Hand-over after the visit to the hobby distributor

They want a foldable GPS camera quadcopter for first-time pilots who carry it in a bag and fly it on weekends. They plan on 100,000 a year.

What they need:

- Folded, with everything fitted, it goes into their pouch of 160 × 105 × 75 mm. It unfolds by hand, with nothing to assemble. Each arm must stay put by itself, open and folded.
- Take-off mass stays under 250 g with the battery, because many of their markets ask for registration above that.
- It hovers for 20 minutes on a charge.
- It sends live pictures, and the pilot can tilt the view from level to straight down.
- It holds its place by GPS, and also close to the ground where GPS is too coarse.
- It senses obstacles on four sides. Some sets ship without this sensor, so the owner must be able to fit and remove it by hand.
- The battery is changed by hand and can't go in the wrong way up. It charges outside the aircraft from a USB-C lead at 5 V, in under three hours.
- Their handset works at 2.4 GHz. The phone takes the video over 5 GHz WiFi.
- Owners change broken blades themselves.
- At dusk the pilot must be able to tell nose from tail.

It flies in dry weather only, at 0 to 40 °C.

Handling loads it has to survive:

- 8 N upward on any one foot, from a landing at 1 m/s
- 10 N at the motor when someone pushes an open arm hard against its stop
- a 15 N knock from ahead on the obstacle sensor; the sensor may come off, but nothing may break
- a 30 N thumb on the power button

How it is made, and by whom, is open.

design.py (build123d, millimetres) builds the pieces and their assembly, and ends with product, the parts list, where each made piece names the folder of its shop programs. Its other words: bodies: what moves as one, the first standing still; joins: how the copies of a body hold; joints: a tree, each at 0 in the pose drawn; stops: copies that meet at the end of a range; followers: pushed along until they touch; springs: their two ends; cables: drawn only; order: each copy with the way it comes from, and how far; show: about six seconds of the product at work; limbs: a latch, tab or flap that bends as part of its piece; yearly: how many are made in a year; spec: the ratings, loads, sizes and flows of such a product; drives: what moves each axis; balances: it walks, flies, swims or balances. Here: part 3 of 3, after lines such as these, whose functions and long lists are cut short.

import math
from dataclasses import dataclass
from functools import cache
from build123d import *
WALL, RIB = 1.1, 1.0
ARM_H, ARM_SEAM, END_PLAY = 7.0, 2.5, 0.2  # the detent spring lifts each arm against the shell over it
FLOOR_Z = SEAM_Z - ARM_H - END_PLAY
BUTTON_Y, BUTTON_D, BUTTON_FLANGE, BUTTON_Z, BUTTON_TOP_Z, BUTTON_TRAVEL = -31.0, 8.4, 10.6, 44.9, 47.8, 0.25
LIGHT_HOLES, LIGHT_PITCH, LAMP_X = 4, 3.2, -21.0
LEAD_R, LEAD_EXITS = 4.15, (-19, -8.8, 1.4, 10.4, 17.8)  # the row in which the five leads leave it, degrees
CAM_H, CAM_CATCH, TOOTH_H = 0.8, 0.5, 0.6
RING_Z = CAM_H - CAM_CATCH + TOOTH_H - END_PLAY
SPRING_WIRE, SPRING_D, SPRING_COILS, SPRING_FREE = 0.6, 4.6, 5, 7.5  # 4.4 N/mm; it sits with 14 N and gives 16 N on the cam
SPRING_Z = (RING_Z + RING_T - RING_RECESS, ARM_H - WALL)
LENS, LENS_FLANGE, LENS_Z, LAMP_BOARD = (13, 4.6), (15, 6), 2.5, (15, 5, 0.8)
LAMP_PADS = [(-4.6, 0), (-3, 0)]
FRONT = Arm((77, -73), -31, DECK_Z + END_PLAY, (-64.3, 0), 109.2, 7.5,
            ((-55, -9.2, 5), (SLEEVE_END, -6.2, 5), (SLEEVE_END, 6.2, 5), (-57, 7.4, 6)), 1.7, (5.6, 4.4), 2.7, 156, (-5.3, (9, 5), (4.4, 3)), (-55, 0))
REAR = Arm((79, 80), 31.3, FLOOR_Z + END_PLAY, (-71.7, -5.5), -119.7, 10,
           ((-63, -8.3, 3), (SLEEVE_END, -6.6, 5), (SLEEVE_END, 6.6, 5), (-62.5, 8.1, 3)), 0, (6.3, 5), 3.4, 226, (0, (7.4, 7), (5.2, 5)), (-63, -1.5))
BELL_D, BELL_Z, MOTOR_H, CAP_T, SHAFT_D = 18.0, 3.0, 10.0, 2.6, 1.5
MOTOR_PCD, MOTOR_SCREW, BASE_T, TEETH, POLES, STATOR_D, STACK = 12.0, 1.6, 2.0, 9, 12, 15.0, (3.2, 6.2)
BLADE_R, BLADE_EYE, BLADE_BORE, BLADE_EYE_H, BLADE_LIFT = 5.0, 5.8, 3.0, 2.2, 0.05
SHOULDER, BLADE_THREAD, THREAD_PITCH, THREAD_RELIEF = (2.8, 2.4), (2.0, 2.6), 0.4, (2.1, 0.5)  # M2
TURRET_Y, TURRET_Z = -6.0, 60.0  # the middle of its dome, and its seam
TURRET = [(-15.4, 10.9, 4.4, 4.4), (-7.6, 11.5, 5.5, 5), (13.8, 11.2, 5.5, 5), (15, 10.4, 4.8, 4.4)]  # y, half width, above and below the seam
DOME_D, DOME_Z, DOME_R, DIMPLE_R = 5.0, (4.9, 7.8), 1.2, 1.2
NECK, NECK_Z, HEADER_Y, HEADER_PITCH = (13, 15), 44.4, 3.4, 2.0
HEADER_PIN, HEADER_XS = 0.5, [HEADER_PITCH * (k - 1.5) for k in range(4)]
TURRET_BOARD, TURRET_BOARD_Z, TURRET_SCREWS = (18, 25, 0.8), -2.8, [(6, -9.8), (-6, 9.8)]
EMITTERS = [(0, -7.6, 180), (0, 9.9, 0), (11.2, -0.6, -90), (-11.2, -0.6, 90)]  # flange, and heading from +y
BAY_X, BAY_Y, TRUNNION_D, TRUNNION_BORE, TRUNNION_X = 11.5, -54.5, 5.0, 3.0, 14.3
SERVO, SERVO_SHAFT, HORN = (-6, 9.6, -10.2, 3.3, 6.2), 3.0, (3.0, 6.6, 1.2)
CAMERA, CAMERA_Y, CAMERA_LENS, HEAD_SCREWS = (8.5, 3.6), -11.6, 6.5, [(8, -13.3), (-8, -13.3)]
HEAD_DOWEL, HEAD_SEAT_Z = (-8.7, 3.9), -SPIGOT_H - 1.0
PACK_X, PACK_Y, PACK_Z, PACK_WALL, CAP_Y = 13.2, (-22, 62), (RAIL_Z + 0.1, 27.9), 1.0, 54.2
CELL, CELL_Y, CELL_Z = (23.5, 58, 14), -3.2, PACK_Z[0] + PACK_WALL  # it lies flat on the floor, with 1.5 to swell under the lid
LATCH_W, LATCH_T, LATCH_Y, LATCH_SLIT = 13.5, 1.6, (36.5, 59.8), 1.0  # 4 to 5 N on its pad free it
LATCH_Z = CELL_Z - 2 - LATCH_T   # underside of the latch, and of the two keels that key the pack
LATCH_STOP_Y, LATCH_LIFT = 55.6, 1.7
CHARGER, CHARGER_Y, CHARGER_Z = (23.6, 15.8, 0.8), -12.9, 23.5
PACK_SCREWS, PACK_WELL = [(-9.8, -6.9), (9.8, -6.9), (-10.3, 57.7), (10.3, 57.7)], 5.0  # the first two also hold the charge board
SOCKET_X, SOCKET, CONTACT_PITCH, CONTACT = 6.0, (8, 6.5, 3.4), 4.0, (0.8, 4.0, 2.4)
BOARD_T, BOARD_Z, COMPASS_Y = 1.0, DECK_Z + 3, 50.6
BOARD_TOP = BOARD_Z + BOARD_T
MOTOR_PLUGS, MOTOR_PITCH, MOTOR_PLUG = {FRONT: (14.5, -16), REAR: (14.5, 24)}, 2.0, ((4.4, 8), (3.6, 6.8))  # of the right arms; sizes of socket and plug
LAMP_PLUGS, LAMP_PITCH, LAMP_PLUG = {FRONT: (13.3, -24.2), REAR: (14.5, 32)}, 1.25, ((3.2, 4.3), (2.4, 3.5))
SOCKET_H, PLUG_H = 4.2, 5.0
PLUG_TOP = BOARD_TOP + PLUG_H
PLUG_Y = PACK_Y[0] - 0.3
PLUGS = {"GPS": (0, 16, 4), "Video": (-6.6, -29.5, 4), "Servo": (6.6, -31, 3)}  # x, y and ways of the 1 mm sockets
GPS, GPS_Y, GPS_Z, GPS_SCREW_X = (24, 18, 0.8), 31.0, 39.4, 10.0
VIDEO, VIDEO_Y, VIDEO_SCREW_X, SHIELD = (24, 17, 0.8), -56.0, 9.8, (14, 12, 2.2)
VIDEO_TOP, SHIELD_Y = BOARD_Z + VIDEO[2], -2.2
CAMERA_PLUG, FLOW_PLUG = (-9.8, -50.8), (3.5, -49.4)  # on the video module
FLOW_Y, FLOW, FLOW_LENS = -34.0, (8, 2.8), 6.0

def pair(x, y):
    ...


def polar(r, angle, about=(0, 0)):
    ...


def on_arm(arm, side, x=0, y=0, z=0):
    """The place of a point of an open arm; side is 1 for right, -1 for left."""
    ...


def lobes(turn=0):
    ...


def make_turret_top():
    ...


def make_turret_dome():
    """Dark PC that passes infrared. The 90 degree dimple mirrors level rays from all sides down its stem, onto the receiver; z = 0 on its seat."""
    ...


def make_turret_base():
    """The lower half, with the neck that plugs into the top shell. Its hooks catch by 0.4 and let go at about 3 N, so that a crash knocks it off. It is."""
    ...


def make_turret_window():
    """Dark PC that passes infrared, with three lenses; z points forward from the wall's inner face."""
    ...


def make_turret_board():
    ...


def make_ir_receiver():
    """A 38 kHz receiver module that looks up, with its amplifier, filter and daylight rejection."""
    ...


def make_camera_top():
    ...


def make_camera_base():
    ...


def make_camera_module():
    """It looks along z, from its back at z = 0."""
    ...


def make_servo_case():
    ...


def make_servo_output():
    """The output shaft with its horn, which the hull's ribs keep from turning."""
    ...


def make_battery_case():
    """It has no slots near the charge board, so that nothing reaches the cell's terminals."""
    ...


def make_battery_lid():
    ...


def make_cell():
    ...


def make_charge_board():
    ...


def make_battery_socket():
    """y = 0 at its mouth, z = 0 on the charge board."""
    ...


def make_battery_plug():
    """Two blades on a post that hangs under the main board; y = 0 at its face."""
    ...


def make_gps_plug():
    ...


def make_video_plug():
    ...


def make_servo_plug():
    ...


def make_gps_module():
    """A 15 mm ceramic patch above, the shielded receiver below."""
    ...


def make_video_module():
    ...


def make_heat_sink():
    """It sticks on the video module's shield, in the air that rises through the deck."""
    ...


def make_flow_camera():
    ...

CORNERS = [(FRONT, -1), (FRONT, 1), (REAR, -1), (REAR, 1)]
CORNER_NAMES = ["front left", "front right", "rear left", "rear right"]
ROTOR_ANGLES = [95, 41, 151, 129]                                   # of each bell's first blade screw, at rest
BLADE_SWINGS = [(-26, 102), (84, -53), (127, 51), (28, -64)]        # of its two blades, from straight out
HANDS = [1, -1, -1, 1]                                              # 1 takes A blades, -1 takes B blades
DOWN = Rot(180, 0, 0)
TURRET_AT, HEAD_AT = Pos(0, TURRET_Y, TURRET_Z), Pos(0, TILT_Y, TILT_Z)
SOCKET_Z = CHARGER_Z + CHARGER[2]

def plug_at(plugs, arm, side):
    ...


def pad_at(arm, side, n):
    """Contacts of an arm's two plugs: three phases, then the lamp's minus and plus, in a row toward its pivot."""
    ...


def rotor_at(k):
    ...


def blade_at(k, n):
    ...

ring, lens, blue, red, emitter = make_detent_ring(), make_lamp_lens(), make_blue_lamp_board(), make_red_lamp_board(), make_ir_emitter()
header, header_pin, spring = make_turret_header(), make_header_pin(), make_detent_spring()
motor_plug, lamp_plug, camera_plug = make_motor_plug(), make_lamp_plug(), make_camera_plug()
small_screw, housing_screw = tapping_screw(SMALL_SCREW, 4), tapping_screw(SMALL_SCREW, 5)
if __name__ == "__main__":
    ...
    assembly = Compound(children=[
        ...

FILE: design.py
        Pos(*PLUGS["GPS"][:2], BOARD_TOP) * make_gps_plug(),  # GPS plug-1
        Pos(*PLUGS["Video"][:2], BOARD_TOP) * Rot(0, 0, 90) * make_video_plug(),  # Video plug-1
        Pos(*PLUGS["Servo"][:2], BOARD_TOP) * Rot(0, 0, 90) * make_servo_plug(),  # Servo plug-1
        *[Pos(*plug_at(MOTOR_PLUGS, arm, side), BOARD_TOP) * motor_plug for arm, side in CORNERS],  # Motor plug
        *[Pos(*plug_at(LAMP_PLUGS, arm, side), BOARD_TOP) * lamp_plug for arm, side in CORNERS],  # Lamp plug
        Pos(SOCKET_X, PLUG_Y, SOCKET_Z) * make_battery_plug(),  # Battery plug-1
        Pos(0, GPS_Y, GPS_Z) * make_gps_module(),  # GPS module-1
        *[Pos(*at, GPS_Z) * DOWN * small_screw for at in pair(GPS_SCREW_X, GPS_Y)],  # GPS screw
        Pos(0, VIDEO_Y, BOARD_Z) * make_video_module(),  # Video module-1
        *[Pos(*at, VIDEO_TOP) * small_screw for at in pair(VIDEO_SCREW_X, VIDEO_Y)],  # Video screw
        Pos(0, VIDEO_Y + SHIELD_Y, VIDEO_TOP + SHIELD[2]) * make_heat_sink(),  # Heat sink-1
        *[Pos(*at, VIDEO_TOP) * Rot(0, 0, turn) * camera_plug for at, turn in ((CAMERA_PLUG, 90), (FLOW_PLUG, 0))],  # Camera plug
        Pos(0, FLOW_Y, FLOOR_Z) * make_flow_camera(),  # Flow camera-1
        HEAD_AT * make_camera_top(),  # Camera top-1
        HEAD_AT * make_camera_base(),  # Camera base-1
        HEAD_AT * Pos(0, CAMERA_Y) * Rot(90, 0, 0) * make_camera_module(),  # Camera module-1
        HEAD_AT * make_servo_case(),  # Servo case-1
        HEAD_AT * make_servo_output(),  # Servo output-1
        *[HEAD_AT * Pos(*at, HEAD_SEAT_Z) * DOWN * housing_screw for at in HEAD_SCREWS],  # Camera screw
        TURRET_AT * make_turret_top(),  # Turret top-1
        TURRET_AT * make_turret_base(),  # Turret base-1
        TURRET_AT * Pos(0, TURRET[0][0] + WALL + 0.2) * Rot(90, 0, 0) * make_turret_window(),  # Turret window-1
        TURRET_AT * Pos(0, 0, DOME_Z[0]) * make_turret_dome(),  # Turret dome-1
        TURRET_AT * Pos(0, 0, TURRET_BOARD_Z) * make_turret_board(),  # Turret board-1
        *[TURRET_AT * Pos(0, HEADER_Y, z) * header for z in (TURRET_BOARD_Z - HEADER_PITCH, NECK_Z - TURRET_Z)],  # Turret header
        *[TURRET_AT * Pos(x, HEADER_Y, TURRET_BOARD_Z) * header_pin for x in HEADER_XS],  # Header pin
        TURRET_AT * Pos(0, 0, TURRET_BOARD_Z + TURRET_BOARD[2]) * make_ir_receiver(),  # IR receiver-1
        *[TURRET_AT * Pos(x, y) * Rot(0, 0, heading) * emitter for x, y, heading in EMITTERS],  # IR emitter
        *[TURRET_AT * Pos(*at, TURRET_BOARD_Z - 1) * DOWN * housing_screw for at in TURRET_SCREWS],  # Turret screw
        Pos() * make_battery_case(),  # Battery case-1
        Pos(0, 0, PACK_Z[1]) * make_battery_lid(),  # Battery lid-1
        Pos(0, CELL_Y, CELL_Z) * make_cell(),  # Cell-1
        Pos(0, CHARGER_Y, CHARGER_Z) * make_charge_board(),  # Charge board-1
        Pos(SOCKET_X, PACK_Y[0], SOCKET_Z) * make_battery_socket(),  # Battery socket-1
        *[Pos(*at, CHARGER_Z - PACK_WALL) * DOWN * housing_screw for at in PACK_SCREWS],  # Pack screw
    ])

BLACK = "#1d1d20 plastic"
MOTOR = "brushless outrunner motor 1503, 3600 rpm/V, 3.7 V, 4 A"
SERVO_NAME = "micro servo 1.7 g, 3.7 V, 15 mN m, with horn"
HEADER_NAME = "stacking pin header 1 x 4, 2 mm pitch"
SWITCH_NAME = "tact switch 6 x 6 x 12, 1.6 N"


def made(name, material="ABS", finish=BLACK, **more):
    return {name: {"folder": name.lower().replace(" ", "_"), "material": material, "finish": finish, **more}}


def bought(name, what, finish, grams, material="PA6", **more):
    return {name: {"bought": what, "finish": finish, "material": material, "grams": grams, **more}}


def tapped(places, d, pitch, z0, z1):
    return [{"male": False, "d": d, "pitch": pitch, "from": [x, y, z0], "to": [x, y, z1]} for x, y in places]


PIECES = {
    **made("Hull"), **made("Belly cover"), **made("Top shell"), **made("Button"),
    **made("Trim L", finish="silver paint"), **made("Trim R", finish="silver paint"),
    **made("Front arm L"), **made("Front arm R"), **made("Rear arm L"), **made("Rear arm R"),
    **made("Front cover L"), **made("Front cover R"), **made("Rear cover L"), **made("Rear cover R"),
    **made("Detent ring", "acetal (POM)", "white plastic"), **made("Lamp lens", "PC", "clear"),

    **made("Blade A", "PP", "#8f8590 plastic"), **made("Blade B", "PP", "#8f8590 plastic"),
    **made("Blade screw", "cold-heading steel C10C", "nickel", threads=[{"male": True, "d": BLADE_THREAD[0], "pitch": THREAD_PITCH, "from": [0, 0, -THREAD_PITCH], "to": [0, 0, -BLADE_THREAD[1]]}]),
    **made("Turret top"), **made("Turret base"), **made("Turret window", "PC", "#0c0c10 plastic"), **made("Turret dome", "PC", "#0c0c10 plastic"),
    **made("Camera top"), **made("Camera base"), **made("Battery case"), **made("Battery lid"),
    **made("Main board", "FR4", "blue plastic"), **made("Turret board", "FR4", "green plastic"), **made("Charge board", "FR4", "green plastic"),
    **made("Blue lamp board", "FR4", "white plastic"), **made("Red lamp board", "FR4", "white plastic"),
    **bought("Detent spring", f"compression spring, music wire {SPRING_WIRE}, {SPRING_D + SPRING_WIRE:.1f} outside, free length {SPRING_FREE}, {SPRING_COILS} coils, ends closed and ground", "steel", 0.15, "spring steel"),
    # A bought part has one material here: the motor's base is aluminium, its bell is anodised and has a steel ring and shaft, its magnets are neodymium, and the cell is a foil pouch
    **bought("Motor stator", MOTOR, "aluminium", 2.5, "steel", threads=tapped(lobes(), MOTOR_SCREW, 0.35, 0, BASE_T)),
    **bought("Motor winding", MOTOR, "copper", 1.4, "copper"),
    **bought("Motor bearing", MOTOR, "steel", 0.12, "steel"),
    **bought("Motor bell", MOTOR, "#d2bfae paint", 2.6, "aluminium", threads=tapped(pair(BLADE_R, 0), BLADE_THREAD[0], THREAD_PITCH, MOTOR_H - THREAD_RELIEF[1], MOTOR_H - CAP_T)),
    **bought("Motor magnets", MOTOR, "nickel", 0.9, "steel"),
    **bought("Servo case", SERVO_NAME, "#202a60 plastic", 1.6), **bought("Servo output", SERVO_NAME, "white plastic", 0.15),
    **bought("Camera module", "camera module 8.5 x 8.5 with lens, 2.8 V", "#08080a plastic", 0.6),
    **bought("Flow camera", "optical flow camera module, 2.8 V", "#08080a plastic", 0.7),
    **bought("Video module", "5 GHz WiFi video module, 3.7 V 1.5 W", "steel", 2.6, "FR4"),
    **bought("Heat sink", "self-adhesive aluminium heat sink 14 x 14 x 5", "aluminium", 1.45, "aluminium"),
    **bought("GPS module", "GPS module with 15 mm patch antenna, 2.7 to 3.6 V, 0.1 W", "#c9a27c plastic", 5.2, "FR4"),
    **bought("Switch body", SWITCH_NAME, "steel", 0.2), **bought("Switch plunger", SWITCH_NAME, BLACK, 0.1),
    **bought("Turret socket", "pin socket 1 x 4, 2 mm pitch", BLACK, 0.2),
    **bought("Turret header", HEADER_NAME, BLACK, 0.04), **bought("Header pin", HEADER_NAME, "gold", 0.04, "brass"),
    # Each socket for a lead is drawn as one piece with the plug in it
    **bought("GPS plug", "JST SH 4-way socket with plug", "white plastic", 0.12), **bought("Video plug", "JST SH 4-way socket with plug", "white plastic", 0.12),
    **bought("Servo plug", "JST SH 3-way socket with plug", "white plastic", 0.1), **bought("Camera plug", "JST SH 4-way socket with plug", "white plastic", 0.12),
    **bought("Motor plug", "keyed 3-way wire-to-board socket with plug, 2 mm pitch, 4.5 A", "white plastic", 0.25),
    **bought("Lamp plug", "keyed 2-way wire-to-board socket with plug, 1.25 mm pitch, 1 A", "white plastic", 0.08),
    **bought("Battery plug", "two-blade battery connector, male, 20 A", BLACK, 0.6), **bought("Battery socket", "two-blade battery connector, female, 20 A", BLACK, 0.4),
    **bought("IR emitter", "infrared LED 3 mm, 940 nm, 1.4 V, 100 mA pulsed, 0.02 W", "#303048 plastic", 0.1), **bought("IR receiver", "infrared receiver module TSOP75238, 38 kHz, 2.5 to 5.5 V", "#08080a plastic", 0.1),
    **bought("Cell", "lithium polymer cell 14 x 23.5 x 58, 3.7 V 2200 mAh 10C, with 100k thermistor", "aluminium", 40, "aluminium"),
    # Motor and blade screws carry a patch of dry threadlocker, which isn't drawn or listed as a join
    "Motor screw": {"bought": "ISO7045 M1.6x3"}, "Pivot screw": {"bought": "TAPPING 1.7x13"}, "Nose screw": {"bought": "TAPPING 1.7x10"}, "Tail screw": {"bought": "TAPPING 1.7x6"},
    **{f"{name} screw": {"bought": "TAPPING 1.4x4"} for name in ("Cover", "Board", "GPS", "Video")},
    **{f"{name} screw": {"bought": "TAPPING 1.4x5"} for name in ("Camera", "Turret", "Pack")},
}
ARMS = ["Front arm L-1", "Front arm R-1", "Rear arm L-1", "Rear arm R-1"]
COVERS = [name.replace("arm", "cover") for name in ARMS]
LAMPS = ["Blue lamp board-1", "Blue lamp board-2", "Red lamp board-1", "Red lamp board-2"]
BLADES = [["Blade A-1", "Blade A-2"], ["Blade B-1", "Blade B-2"], ["Blade B-3", "Blade B-4"], ["Blade A-3", "Blade A-4"]]
BLADE_RANGE = (-131.5, 129)                              # of an A blade from straight out, until it meets its twin
STOWED = {FRONT: (60, 110, -70), REAR: (60, 118.5, -64.5)}   # bell and blades of a right arm, packed away
LATCH_ANGLE = round(math.degrees(LATCH_LIFT / (LATCH_STOP_Y + RIB / 2 - LATCH_Y[0])), 1)
ABOVE, BELOW = [0, 0, 1], [0, 0, -1]


def copies(name, count, k=0):
    return [f"{name}-{k * count + n + 1}" for n in range(count)]


def put(names, way=None, travel=20):
    return {"put": names if isinstance(names, list) else [names], **({"from": way, "travel": travel} if way else {})}


def xyz(place):
    return [round(v, 3) for v in place.position]


def wrapped(angle):
    return (angle + 180) % 360 - 180


def stowed(k, turns=0):
    """Rotor and blade angles that lay both blades back along their arm."""
    (arm, side), name = CORNERS[k], CORNER_NAMES[k]
    across, *swings = (side * angle for angle in STOWED[arm])
    return {f"{name} rotor": 360 * turns + HANDS[k] * wrapped(90 - side * (90 - arm.heading) + across - ROTOR_ANGLES[k]),
            **{f"{name} blade {n + 1}": swings[n] - BLADE_SWINGS[k][n] for n in (0, 1)}}


def folded(k):
    return {f"{CORNER_NAMES[k]} fold": abs(CORNERS[k][0].fold)}


def spread(k):
    return {f"{CORNER_NAMES[k]} blade {n + 1}": -BLADE_SWINGS[k][n] for n in (0, 1)}


def cable(d, colour, *runs):
    """A lead through (body, points) runs, which follows the smooth curve through them."""
    stops = [(body, Vector(p)) for body, points in runs for p in points]
    legs = [b[1] - a[1] for a, b in zip(stops, stops[1:])]
    ways = [u * v.length ** 2 + v * u.length ** 2 for u, v in zip(legs, legs[1:])]
    ways = [leg.normalized() * 2 * leg.normalized().dot(way.normalized()) - way.normalized() for leg, way in ((legs[0], ways[0]),)] + ways + \
           [leg.normalized() * 2 * leg.normalized().dot(way.normalized()) - way.normalized() for leg, way in ((legs[-1], ways[-1]),)]
    return {"d": d, "finish": f"{colour} rubber", "through": [[body, [round(v, 2) for v in p], [round(v, 3) for v in way.normalized()]] for (body, p), way in zip(stops, ways)]}


def arm_leads(k):
    """Three phases and two lamp leads: along the channel, round the spring's tube, out through the eye's slot and in a slack loop to their plugs."""
    arm, side = CORNERS[k]
    (px, py), (sx, sy) = arm.pivot, arm.screw
    toward, leads = math.degrees(math.atan2(sy - py, sx - px)), []
    for n, colour in enumerate(("red", "yellow", "black", "white", "blue")):
        out = arm.slot + LEAD_EXITS[n]
        if n < 3:
            way, y, z, start = 1, 0.75 * n, 4.5 - 0.76 * n, toward + 75
            run = [(-4.3, y - 0.75, arm.seat + 2.7), (-4.9, y - 0.75, arm.seat), (-6.4, y - 0.4, 5.5), (-9.6, y + 0.6, 4.1), (-14, y + 1.1, 4.1), (-27, y + 1.3, 4.1),
                   (-35.5, y + 2.2, 4.1), (sx + 7, sy + y + 3, 4.1), (sx, sy + y + 3.1, z + 0.1 * n)]
        else:
            way, y, z, start = -1, 0.6 * (n - 3), 3.7 + 0.6 * (n - 3), toward + 285
            x = LAMP_X + LAMP_PADS[4 - n][0]
            run = [(x, 0, LENS_Z + LAMP_BOARD[2]), (x - 1.4, y - 1.6, 4.1), (-30, y - 2.3, 4.1), (-35.5, y - 2.9, 4.1), (sx + 7, sy + y - 3.4, 4.1), (sx, sy + y - 3.4, z + 0.1)]
        rise = out - way * 38
        steps = math.ceil(abs(rise - start) / 35)
        run += [(*polar(LEAD_R, start + (rise - start) * i / steps, arm.pivot), z) for i in range(steps + 1)]
        run += [(*polar(LEAD_R, out - way * back, arm.pivot), high) for back, high in ((23, z + 0.22), (11, z + 0.8), (3, z + 1.66), (0, z + 2.7), (0, ARM_H + 1.5))]
        run = [xyz(on_arm(arm, side, *p)) for p in run]
        (x, y, _), (a, b) = run[-1], pad_at(arm, side, n if arm is REAR else (2, 1, 0, 3, 4)[n])
        if arm is FRONT:
            top, bow = 42.8 if n < 3 else 42.1 - 0.6 * (n - 3), 12.4 - 0.8 * n
            rest = [(x - side * 0.9, -35.8 - 0.75 * n, top - 1), (side * (15.6 - 0.3 * n), -36 - 0.9 * n, top), (side * bow, -32.6, top),
                    *([(side * (bow + 0.5), b - 6, top + 0.3)] if n < 3 else []), (a - side * 0.7, b - 1.3, top - 1.2 if n < 3 else top - 0.5), (a, b, PLUG_TOP)]
        else:
            up, bend = 27.4 + 1.3 * n, 2.3
            arch = [polar(bend, angle, (abs(a) + bend, PLUG_TOP)) for angle in range(0, 181, 30)]
            rest = [(side * (18.2 + 0.7 * n), (y + up) / 2 - 0.6, 20), (side * (18.4 + 0.4 * n), up - 0.6, 28), (side * 19, 0.7 * up + 0.3 * b, 35),
                    *[(side * across, b + (up - b) * (6 - i) ** 2 / 160, high) for i, (across, high) in enumerate(arch)]]
        leads.append(cable(0.7 if n < 3 else 0.5, colour, (f"{CORNER_NAMES[k]} arm", run), ("frame", rest)))
    return leads


def head_points(*points):
    return [xyz(HEAD_AT * Pos(*p)) for p in points]


def into_plug(x, y, dx, dy, z=PLUG_TOP):
    """The last bend of a lead that comes from the side (dx, dy) and drops into its plug."""
    return [(x + out * dx, y + out * dy, z + up) for out, up in (polar(3.3, angle, (3.3, 0)) for angle in (90, 120, 150, 180))]


CELL_PADS = [(7.4, 0.9), (-7.3, 0.9), (-6.4, 4.2)]  # plus, minus and thermistor on the charge board
ANTENNA_PAD = (-5.4, 39.6)
GPS_LOOP = [(-7.4, 19, 39), (-9, 13, 39.6), (-8, 7, 40), (-3, 3.6, 40.4), (3, 3.6, 40.8), (8, 7, 41.2), (10, 12.4, 41.8), (9.4, 17.6, 42.3), (6, 19.8, 42.6)]  # 60 mm long, so that the shell can stand beside the hull

# Rails. VBAT: 3.7 V from the cell through the pack's 20 A fuse, its protection and the blade connector, 6.5 A hovering and 17 A at most. It feeds the four
#   three-phase bridges (1.5 A each hovering at 6,400 rpm, 4 A at 9,000 rpm, three 28 AWG leads and a motor plug each). A motor has 0.3 ohm with its bridge and would take 12 A
#   if blocked: its controller stops it when it loses step, and the flight controller reads a 1 milliohm shunt and holds the sum at 17 A.
# Each lamp (20 mA, two 32 AWG leads, lamp plug, switched on the minus side) takes VBAT through a 0.1 A resettable fuse.
# VSW: VBAT through a 1 A resettable fuse and a transistor, for the video module (0.4 A, video plug) and the tilt servo (0.15 A, servo plug).
# STANDBY: 2.8 V whenever the pack is in, for the four speed controllers, which sleep with their bridges off. Resistors hold all 24 gates off as well.
# +2V8: regulator on the main board, 0.3 A. It feeds the flight controller, inertial sensor, compass, barometer, receiver, GPS (GPS plug) and the turret (header).
# The front and the downward camera plug into the video module. The button works the regulator's soft latch and carries no motor current.
# The motors are sensorless and have no brakes. The two antennas are wires that end free.
# The leads of servo, GPS module and both cameras have several cores and are each drawn as one
CABLES = [
    *[lead for k in range(4) for lead in arm_leads(k)],
    cable(0.9, "orange", ("camera", head_points((SERVO[0], -0.6, -0.2), (-10, -0.6, -0.2), (-TRUNNION_X, -0.6, -0.2))),
          ("frame", [(-18.4, -62.3, 23), (-19.8, -61, 27), (-19.6, -60.5, 31), (-18, -59.6, 37), (-12.6, -57.6, 41.6), (-5, -54, 43), (2, -45, 43), (5.8, -39, 42.8), *into_plug(*PLUGS["Servo"][:2], 0, -1)])),
    cable(0.7, "grey", ("camera", head_points((-2.5, CAMERA_Y, 3.7), (-3, -8, 4), (-5.2, -4.4, 4), (-7.6, -1.4, 2.6), (-10.2, 0.3, 0.8), (-TRUNNION_X, 0.5, 0.5))),
          ("frame", [(-17.2, -61, 23.4), (-18.2, -59.6, 27), (-18.2, -58, 31), (-17.4, -54.6, 36.4), (-15.8, -51.8, 40.8), *into_plug(*CAMERA_PLUG, -1, 0, VIDEO_TOP + PLUG_H)])),
    cable(0.9, "grey", ("frame", [(0, FLOW_Y - 4, FLOOR_Z + FLOW[1] + 0.8), (0.6, -40.5, 16), (2.6, -42, 26), (FLOW_PLUG[0], -42.4, 33), (FLOW_PLUG[0], -42.7, 38.6), (FLOW_PLUG[0], -43.7, 41.3), *into_plug(*FLOW_PLUG, 0, 1, VIDEO_TOP + PLUG_H)])),
    *[cable(0.6, colour, ("frame", [(-4.4 + shift, -49.4, VIDEO_TOP), (-4.6 + shift, -48, 38.6), (-5.6 + shift, -42, 41.6), *into_plug(PLUGS["Video"][0] + shift, PLUGS["Video"][1], 0, -1)]))
      for shift, colour in ((-0.96, "red"), (-0.32, "black"), (0.32, "yellow"), (0.96, "green"))],
    cable(0.9, "white", ("frame", [(-4, GPS_Y - 7, 38.5), *GPS_LOOP, *into_plug(*PLUGS["GPS"][:2], 0.7, 0.7)])),
    cable(0.8, "black", ("frame", [(9.6, VIDEO_Y - 6, VIDEO_TOP), (9.6, -65, 35.4), (7.6, -70, 34.6), (2, -73, 33.6), (-12, -73, 33)])),  # 5 GHz antenna
    cable(0.5, "white", ("frame", [(*ANTENNA_PAD, BOARD_TOP), (-6.4, 41.4, 36.2), (-10.6, 43.8, 36.4), (-13.4, 48, 36.4), (-12, 53.5, 36.4)])),  # 2.4 GHz antenna
    *[cable(d, colour, ("battery", [(slot, CELL_Y, z), (slot, CELL_Y - 2.4, z + 0.2), ((slot + 2 * x) / 3, CHARGER_Y + y + bend, z + 1.9), (x, CHARGER_Y + y, CHARGER_Z)]))
      for (x, y), (slot, z, bend), d, colour in zip(CELL_PADS, ((5.6, 16.4, 2.3), (-5.6, 16.4, 2.3), (-3.8, 19.6, 0.6)), (1.6, 1.6, 0.5), ("red", "black", "white"))],
]

BODIES = {"frame": ["Hull-1"], "button": ["Button-1", "Switch plunger-1"],
          "camera": ["Camera top-1", "Camera base-1", "Camera module-1", "Servo case-1", *copies("Camera screw", 2)],
          "battery": ["Battery case-1", "Battery lid-1", "Cell-1", "Charge board-1", "Battery socket-1", *copies("Pack screw", 4)]}
JOINTS = [{"name": "camera tilt", "type": "hinge", "on": "frame", "moves": "camera", "at": xyz(HEAD_AT), "axis": [1, 0, 0], "range": [0, 90]},
          {"name": "power button", "type": "slide", "on": "frame", "moves": "button", "at": [0, BUTTON_Y, BUTTON_Z], "axis": BELOW, "range": [0, BUTTON_TRAVEL],
           "holds_by": ["Switch body-1", "Switch plunger-1"]},
          {"name": "battery slide", "type": "slide", "on": "frame", "moves": "battery", "at": [0, 20, 20], "axis": [0, 1, 0], "range": [0, 80], "comes_out": True, "after": {"latch": LATCH_ANGLE}}]
DRIVES = [{"joint": "camera tilt", "by": ["Servo output-1", "Servo case-1"], "rated": 0.008, "peak": 0.015, "speed": 60}]
# Soldered pins and legs are drawn up to the board's face, not through it
JOINS = [["Trim L-1", "Top shell-1", "glue"], ["Trim R-1", "Top shell-1", "glue"], ["Flow camera-1", "Belly cover-1", "glue"], ["Button-1", "Switch plunger-1", "press"],
         *[[f"{name}-1", "Main board-1", "solder"] for name in ("Switch body", "Turret socket", "GPS plug", "Video plug", "Servo plug", "Battery plug")],
         *[[name, "Main board-1", "solder"] for name in (*copies("Motor plug", 4), *copies("Lamp plug", 4))],
         *[[name, "Video module-1", "solder"] for name in copies("Camera plug", 2)], ["Heat sink-1", "Video module-1", "glue"],
         *[[name, "Turret board-1", "solder"] for name in (*copies("Header pin", 4), "IR receiver-1", *copies("IR emitter", 4))],
         ["Turret window-1", "Turret base-1", "glue"], ["Turret dome-1", "Turret top-1", "glue"], ["Turret base-1", "Top shell-1", "snap"],
         # The cell is held by double-sided tape, which isn't drawn
         ["Cell-1", "Battery case-1", "glue"], ["Battery socket-1", "Charge board-1", "solder"]]
STOPS = [{"joint": "power button", "at": BUTTON_TRAVEL, "between": ["Switch plunger-1", "Switch body-1"]},
         {"joint": "battery slide", "at": 0, "between": ["Battery case-1", "Hull-1"]}]
ARM_GROUPS, FOLLOWERS, SPRINGS = [], [], []

for k, ((arm, side), name) in enumerate(zip(CORNERS, CORNER_NAMES)):
    fixed = [f"Motor stator-{k + 1}", f"Motor winding-{k + 1}", *copies("Motor bearing", 2, k)]
    turning = [f"Motor bell-{k + 1}", f"Motor magnets-{k + 1}"]
    detent, cam = f"Detent ring-{k + 1}", "Hull-1" if arm is FRONT else "Belly cover-1"
    BODIES[f"{name} detent"] = [detent]
    BODIES[f"{name} arm"] = [ARMS[k], COVERS[k], LAMPS[k], f"Lamp lens-{k + 1}", f"Detent spring-{k + 1}", *fixed, *copies("Motor screw", 3, k), *copies("Cover screw", 3, k)]
    BODIES[f"{name} rotor"] = [*turning, *copies("Blade screw", 2, k)]
    JOINTS += [{"name": f"{name} fold", "type": "hinge", "on": "frame", "moves": f"{name} arm", "at": xyz(on_arm(arm, side, *arm.pivot, ARM_SEAM)),
                "axis": [0, 0, math.copysign(1, side * arm.fold)], "range": [0, abs(arm.fold)], "holds_by": [detent, cam], "lifted": True,
                "after": {**stowed(k), **({**stowed(k + 2), **folded(k + 2)} if arm is FRONT else {})}},
               {"name": f"{name} detent", "type": "slide", "on": f"{name} arm", "moves": f"{name} detent", "at": xyz(on_arm(arm, side, *arm.pivot, RING_Z)), "axis": ABOVE, "range": [-0.1, CAM_CATCH + 0.1]},
               {"name": f"{name} rotor", "type": "hinge", "on": f"{name} arm", "moves": f"{name} rotor", "at": xyz(rotor_at(k) * Pos(0, 0, 4)), "axis": [0, 0, HANDS[k]]}]
    for n in (0, 1):
        BODIES[f"{name} blade {n + 1}"] = [BLADES[k][n]]
        ends = sorted(HANDS[k] * end - BLADE_SWINGS[k][n] for end in BLADE_RANGE)
        JOINTS.append({"name": f"{name} blade {n + 1}", "type": "hinge", "on": f"{name} rotor", "moves": f"{name} blade {n + 1}", "at": xyz(blade_at(k, n) * Pos(0, 0, 1)),
                       "axis": ABOVE, "range": ends, "after": {f"{name} blade {2 - n}": -BLADE_SWINGS[k][1 - n]}, "holds_by": "load"})
        STOPS += [{"joint": f"{name} blade {n + 1}", "at": end, "between": [BLADES[k][n], BLADES[k][1 - n]]} for end in ends]
    STOPS += [{"joint": f"{name} fold", "at": 0, "between": [COVERS[k], cam]},
              {"joint": f"{name} fold", "at": abs(arm.fold), "between": [ARMS[k], "Hull-1"]}]
    DRIVES.append({"joint": f"{name} rotor", "by": [fixed[0], turning[0]], "rated": 0.006, "peak": 0.01, "speed": 54000})
    FOLLOWERS.append({"joint": f"{name} detent", "between": [detent, cam], "toward": -1})
    SPRINGS.append({"copy": f"Detent spring-{k + 1}", "from": [f"{name} detent", xyz(on_arm(arm, side, *arm.pivot, SPRING_Z[0]))], "to": [f"{name} arm", xyz(on_arm(arm, side, *arm.pivot, SPRING_Z[1]))]})
    JOINS.append([LAMPS[k], f"Lamp lens-{k + 1}", "glue"])
    ARM_GROUPS += [{"group": f"{name} cover", "steps": [put(COVERS[k]), put(f"Lamp lens-{k + 1}", ABOVE), put(LAMPS[k], ABOVE),
                                                        put(detent, ABOVE), put(f"Detent spring-{k + 1}", ABOVE)]},
                   {"group": f"{name} arm", "steps": [put(ARMS[k]), put(fixed + turning, ABOVE), put(copies("Motor screw", 3, k), BELOW),
                                                      put(f"@{name} cover", BELOW), put(copies("Cover screw", 3, k), BELOW)]}]

ORDER = [
    *ARM_GROUPS,
    {"group": "camera head", "steps": [put("Camera base-1"), put(["Servo case-1", "Servo output-1"], ABOVE), put("Camera module-1", ABOVE), put("Camera top-1", ABOVE), put(copies("Camera screw", 2), BELOW)]},
    {"group": "belly", "steps": [put("Belly cover-1"), put("Flow camera-1", ABOVE), put("@rear left arm", ABOVE), put("@rear right arm", ABOVE)]},
    {"group": "main board", "steps": [put("Main board-1"), put(["Switch body-1", "Switch plunger-1"], ABOVE), put("Battery plug-1", BELOW),
                                       put(["Turret socket-1", "GPS plug-1", "Video plug-1", "Servo plug-1", *copies("Motor plug", 4), *copies("Lamp plug", 4)], ABOVE), put("Button-1", ABOVE)]},
    {"group": "video", "steps": [put("Video module-1"), put(["Heat sink-1", *copies("Camera plug", 2)], ABOVE)]},
    {"group": "top", "steps": [put("Top shell-1"), put(["Trim L-1", "Trim R-1"], ABOVE), put("GPS module-1", BELOW), put(copies("GPS screw", 2), BELOW)]},
    {"group": "turret board", "steps": [put("Turret board-1"), put(["IR receiver-1", *copies("IR emitter", 4)], ABOVE), put([*copies("Turret header", 2), *copies("Header pin", 4)], BELOW, 25)]},
    {"group": "turret", "steps": [put("Turret base-1"), put("Turret window-1", ABOVE), put("@turret board", ABOVE, 30), put("Turret top-1", ABOVE),
                                   put("Turret dome-1", ABOVE), put(copies("Turret screw", 2), BELOW)]},
    {"group": "charger", "steps": [put("Charge board-1"), put("Battery socket-1", ABOVE)]},
    {"group": "battery", "steps": [put("Battery case-1"), put("Cell-1", ABOVE), put("@charger", ABOVE), put("Battery lid-1", ABOVE), put(copies("Pack screw", 4), BELOW)]},
    put("Hull-1"), put("@camera head", BELOW, 25), put("@belly", BELOW, 30), put(copies("Pivot screw", 2, 1), BELOW),
    put("@front left arm", ABOVE, 40), put("@front right arm", ABOVE, 40),
    put("@video", ABOVE), put(copies("Video screw", 2), ABOVE), put("@main board", ABOVE), put(copies("Board screw", 4), ABOVE),
    # At this step all leads are plugged in from above, while the top shell stands beside the hull on its GPS lead.
    put("@top", ABOVE), put([*copies("Pivot screw", 2), *copies("Nose screw", 2), *copies("Tail screw", 2)], BELOW, 45),
    put([name for two in BLADES for name in two], ABOVE), put(copies("Blade screw", 8), ABOVE), put("@turret", ABOVE), put("@battery", [0, 1, 0], 85),
]

ALL = lambda part: {key: value for k in range(4) for key, value in part(k).items()}
product = {
    "name": "Folding GPS camera quadcopter",
    "yearly": 100000,
    "pieces": PIECES,
    "bodies": BODIES,
    "joins": JOINS,
    "joints": JOINTS,
    "stops": STOPS,
    "drives": DRIVES,
    "balances": True,
    "limbs": [{"name": "latch", "of": "Battery case-1", "box": [[-LATCH_W / 2 - 0.3, LATCH_Y[0], LATCH_Z - 2], [LATCH_W / 2 + 0.3, LATCH_Y[1] + 0.3, LATCH_Z + LATCH_T + 0.3]],
               "at": [0, LATCH_Y[0], LATCH_Z + LATCH_T / 2], "axis": [1, 0, 0], "range": [0, LATCH_ANGLE]}],
    "followers": FOLLOWERS,
    "springs": SPRINGS,
    "cables": CABLES,
    "order": ORDER,
    "show": [{"move": {"power button": BUTTON_TRAVEL}, "seconds": 0.3}, {"light": True, "seconds": 0.2}, {"move": {"power button": 0, **ALL(spread)}, "seconds": 0.7},
             {"move": {**{f"{name} rotor": 1080 for name in CORNER_NAMES}, "camera tilt": 90}, "seconds": 2, "steady": True},
             {"move": {**ALL(lambda k: stowed(k, 4)), "camera tilt": 0}, "seconds": 1.2}, {"move": {**folded(2), **folded(3)}, "seconds": 0.8}, {"move": {**folded(0), **folded(1)}, "seconds": 0.8}],
    # Loads: a landing at 1 m/s on each foot, a hand that opens an arm against its stop, a knock on the turret, and a thumb on the button.
    "spec": {"grams": 190, "volts": 3.7, "watts": 24, "run_hours": 0.33,
             "loads": [*[{"on": COVERS[k], "newtons": 8, "way": ABOVE, "at": xyz(on_arm(arm, side, 0, arm.foot[0], -arm.z))} for k, (arm, side) in enumerate(CORNERS)],
                       *[{"joint": f"{name} fold", "newtons": 10} for name in CORNER_NAMES],
                       {"on": "Turret top-1", "newtons": 15, "way": [0, 1, 0]}, {"on": "Button-1", "newtons": 30, "way": BELOW}]},
}
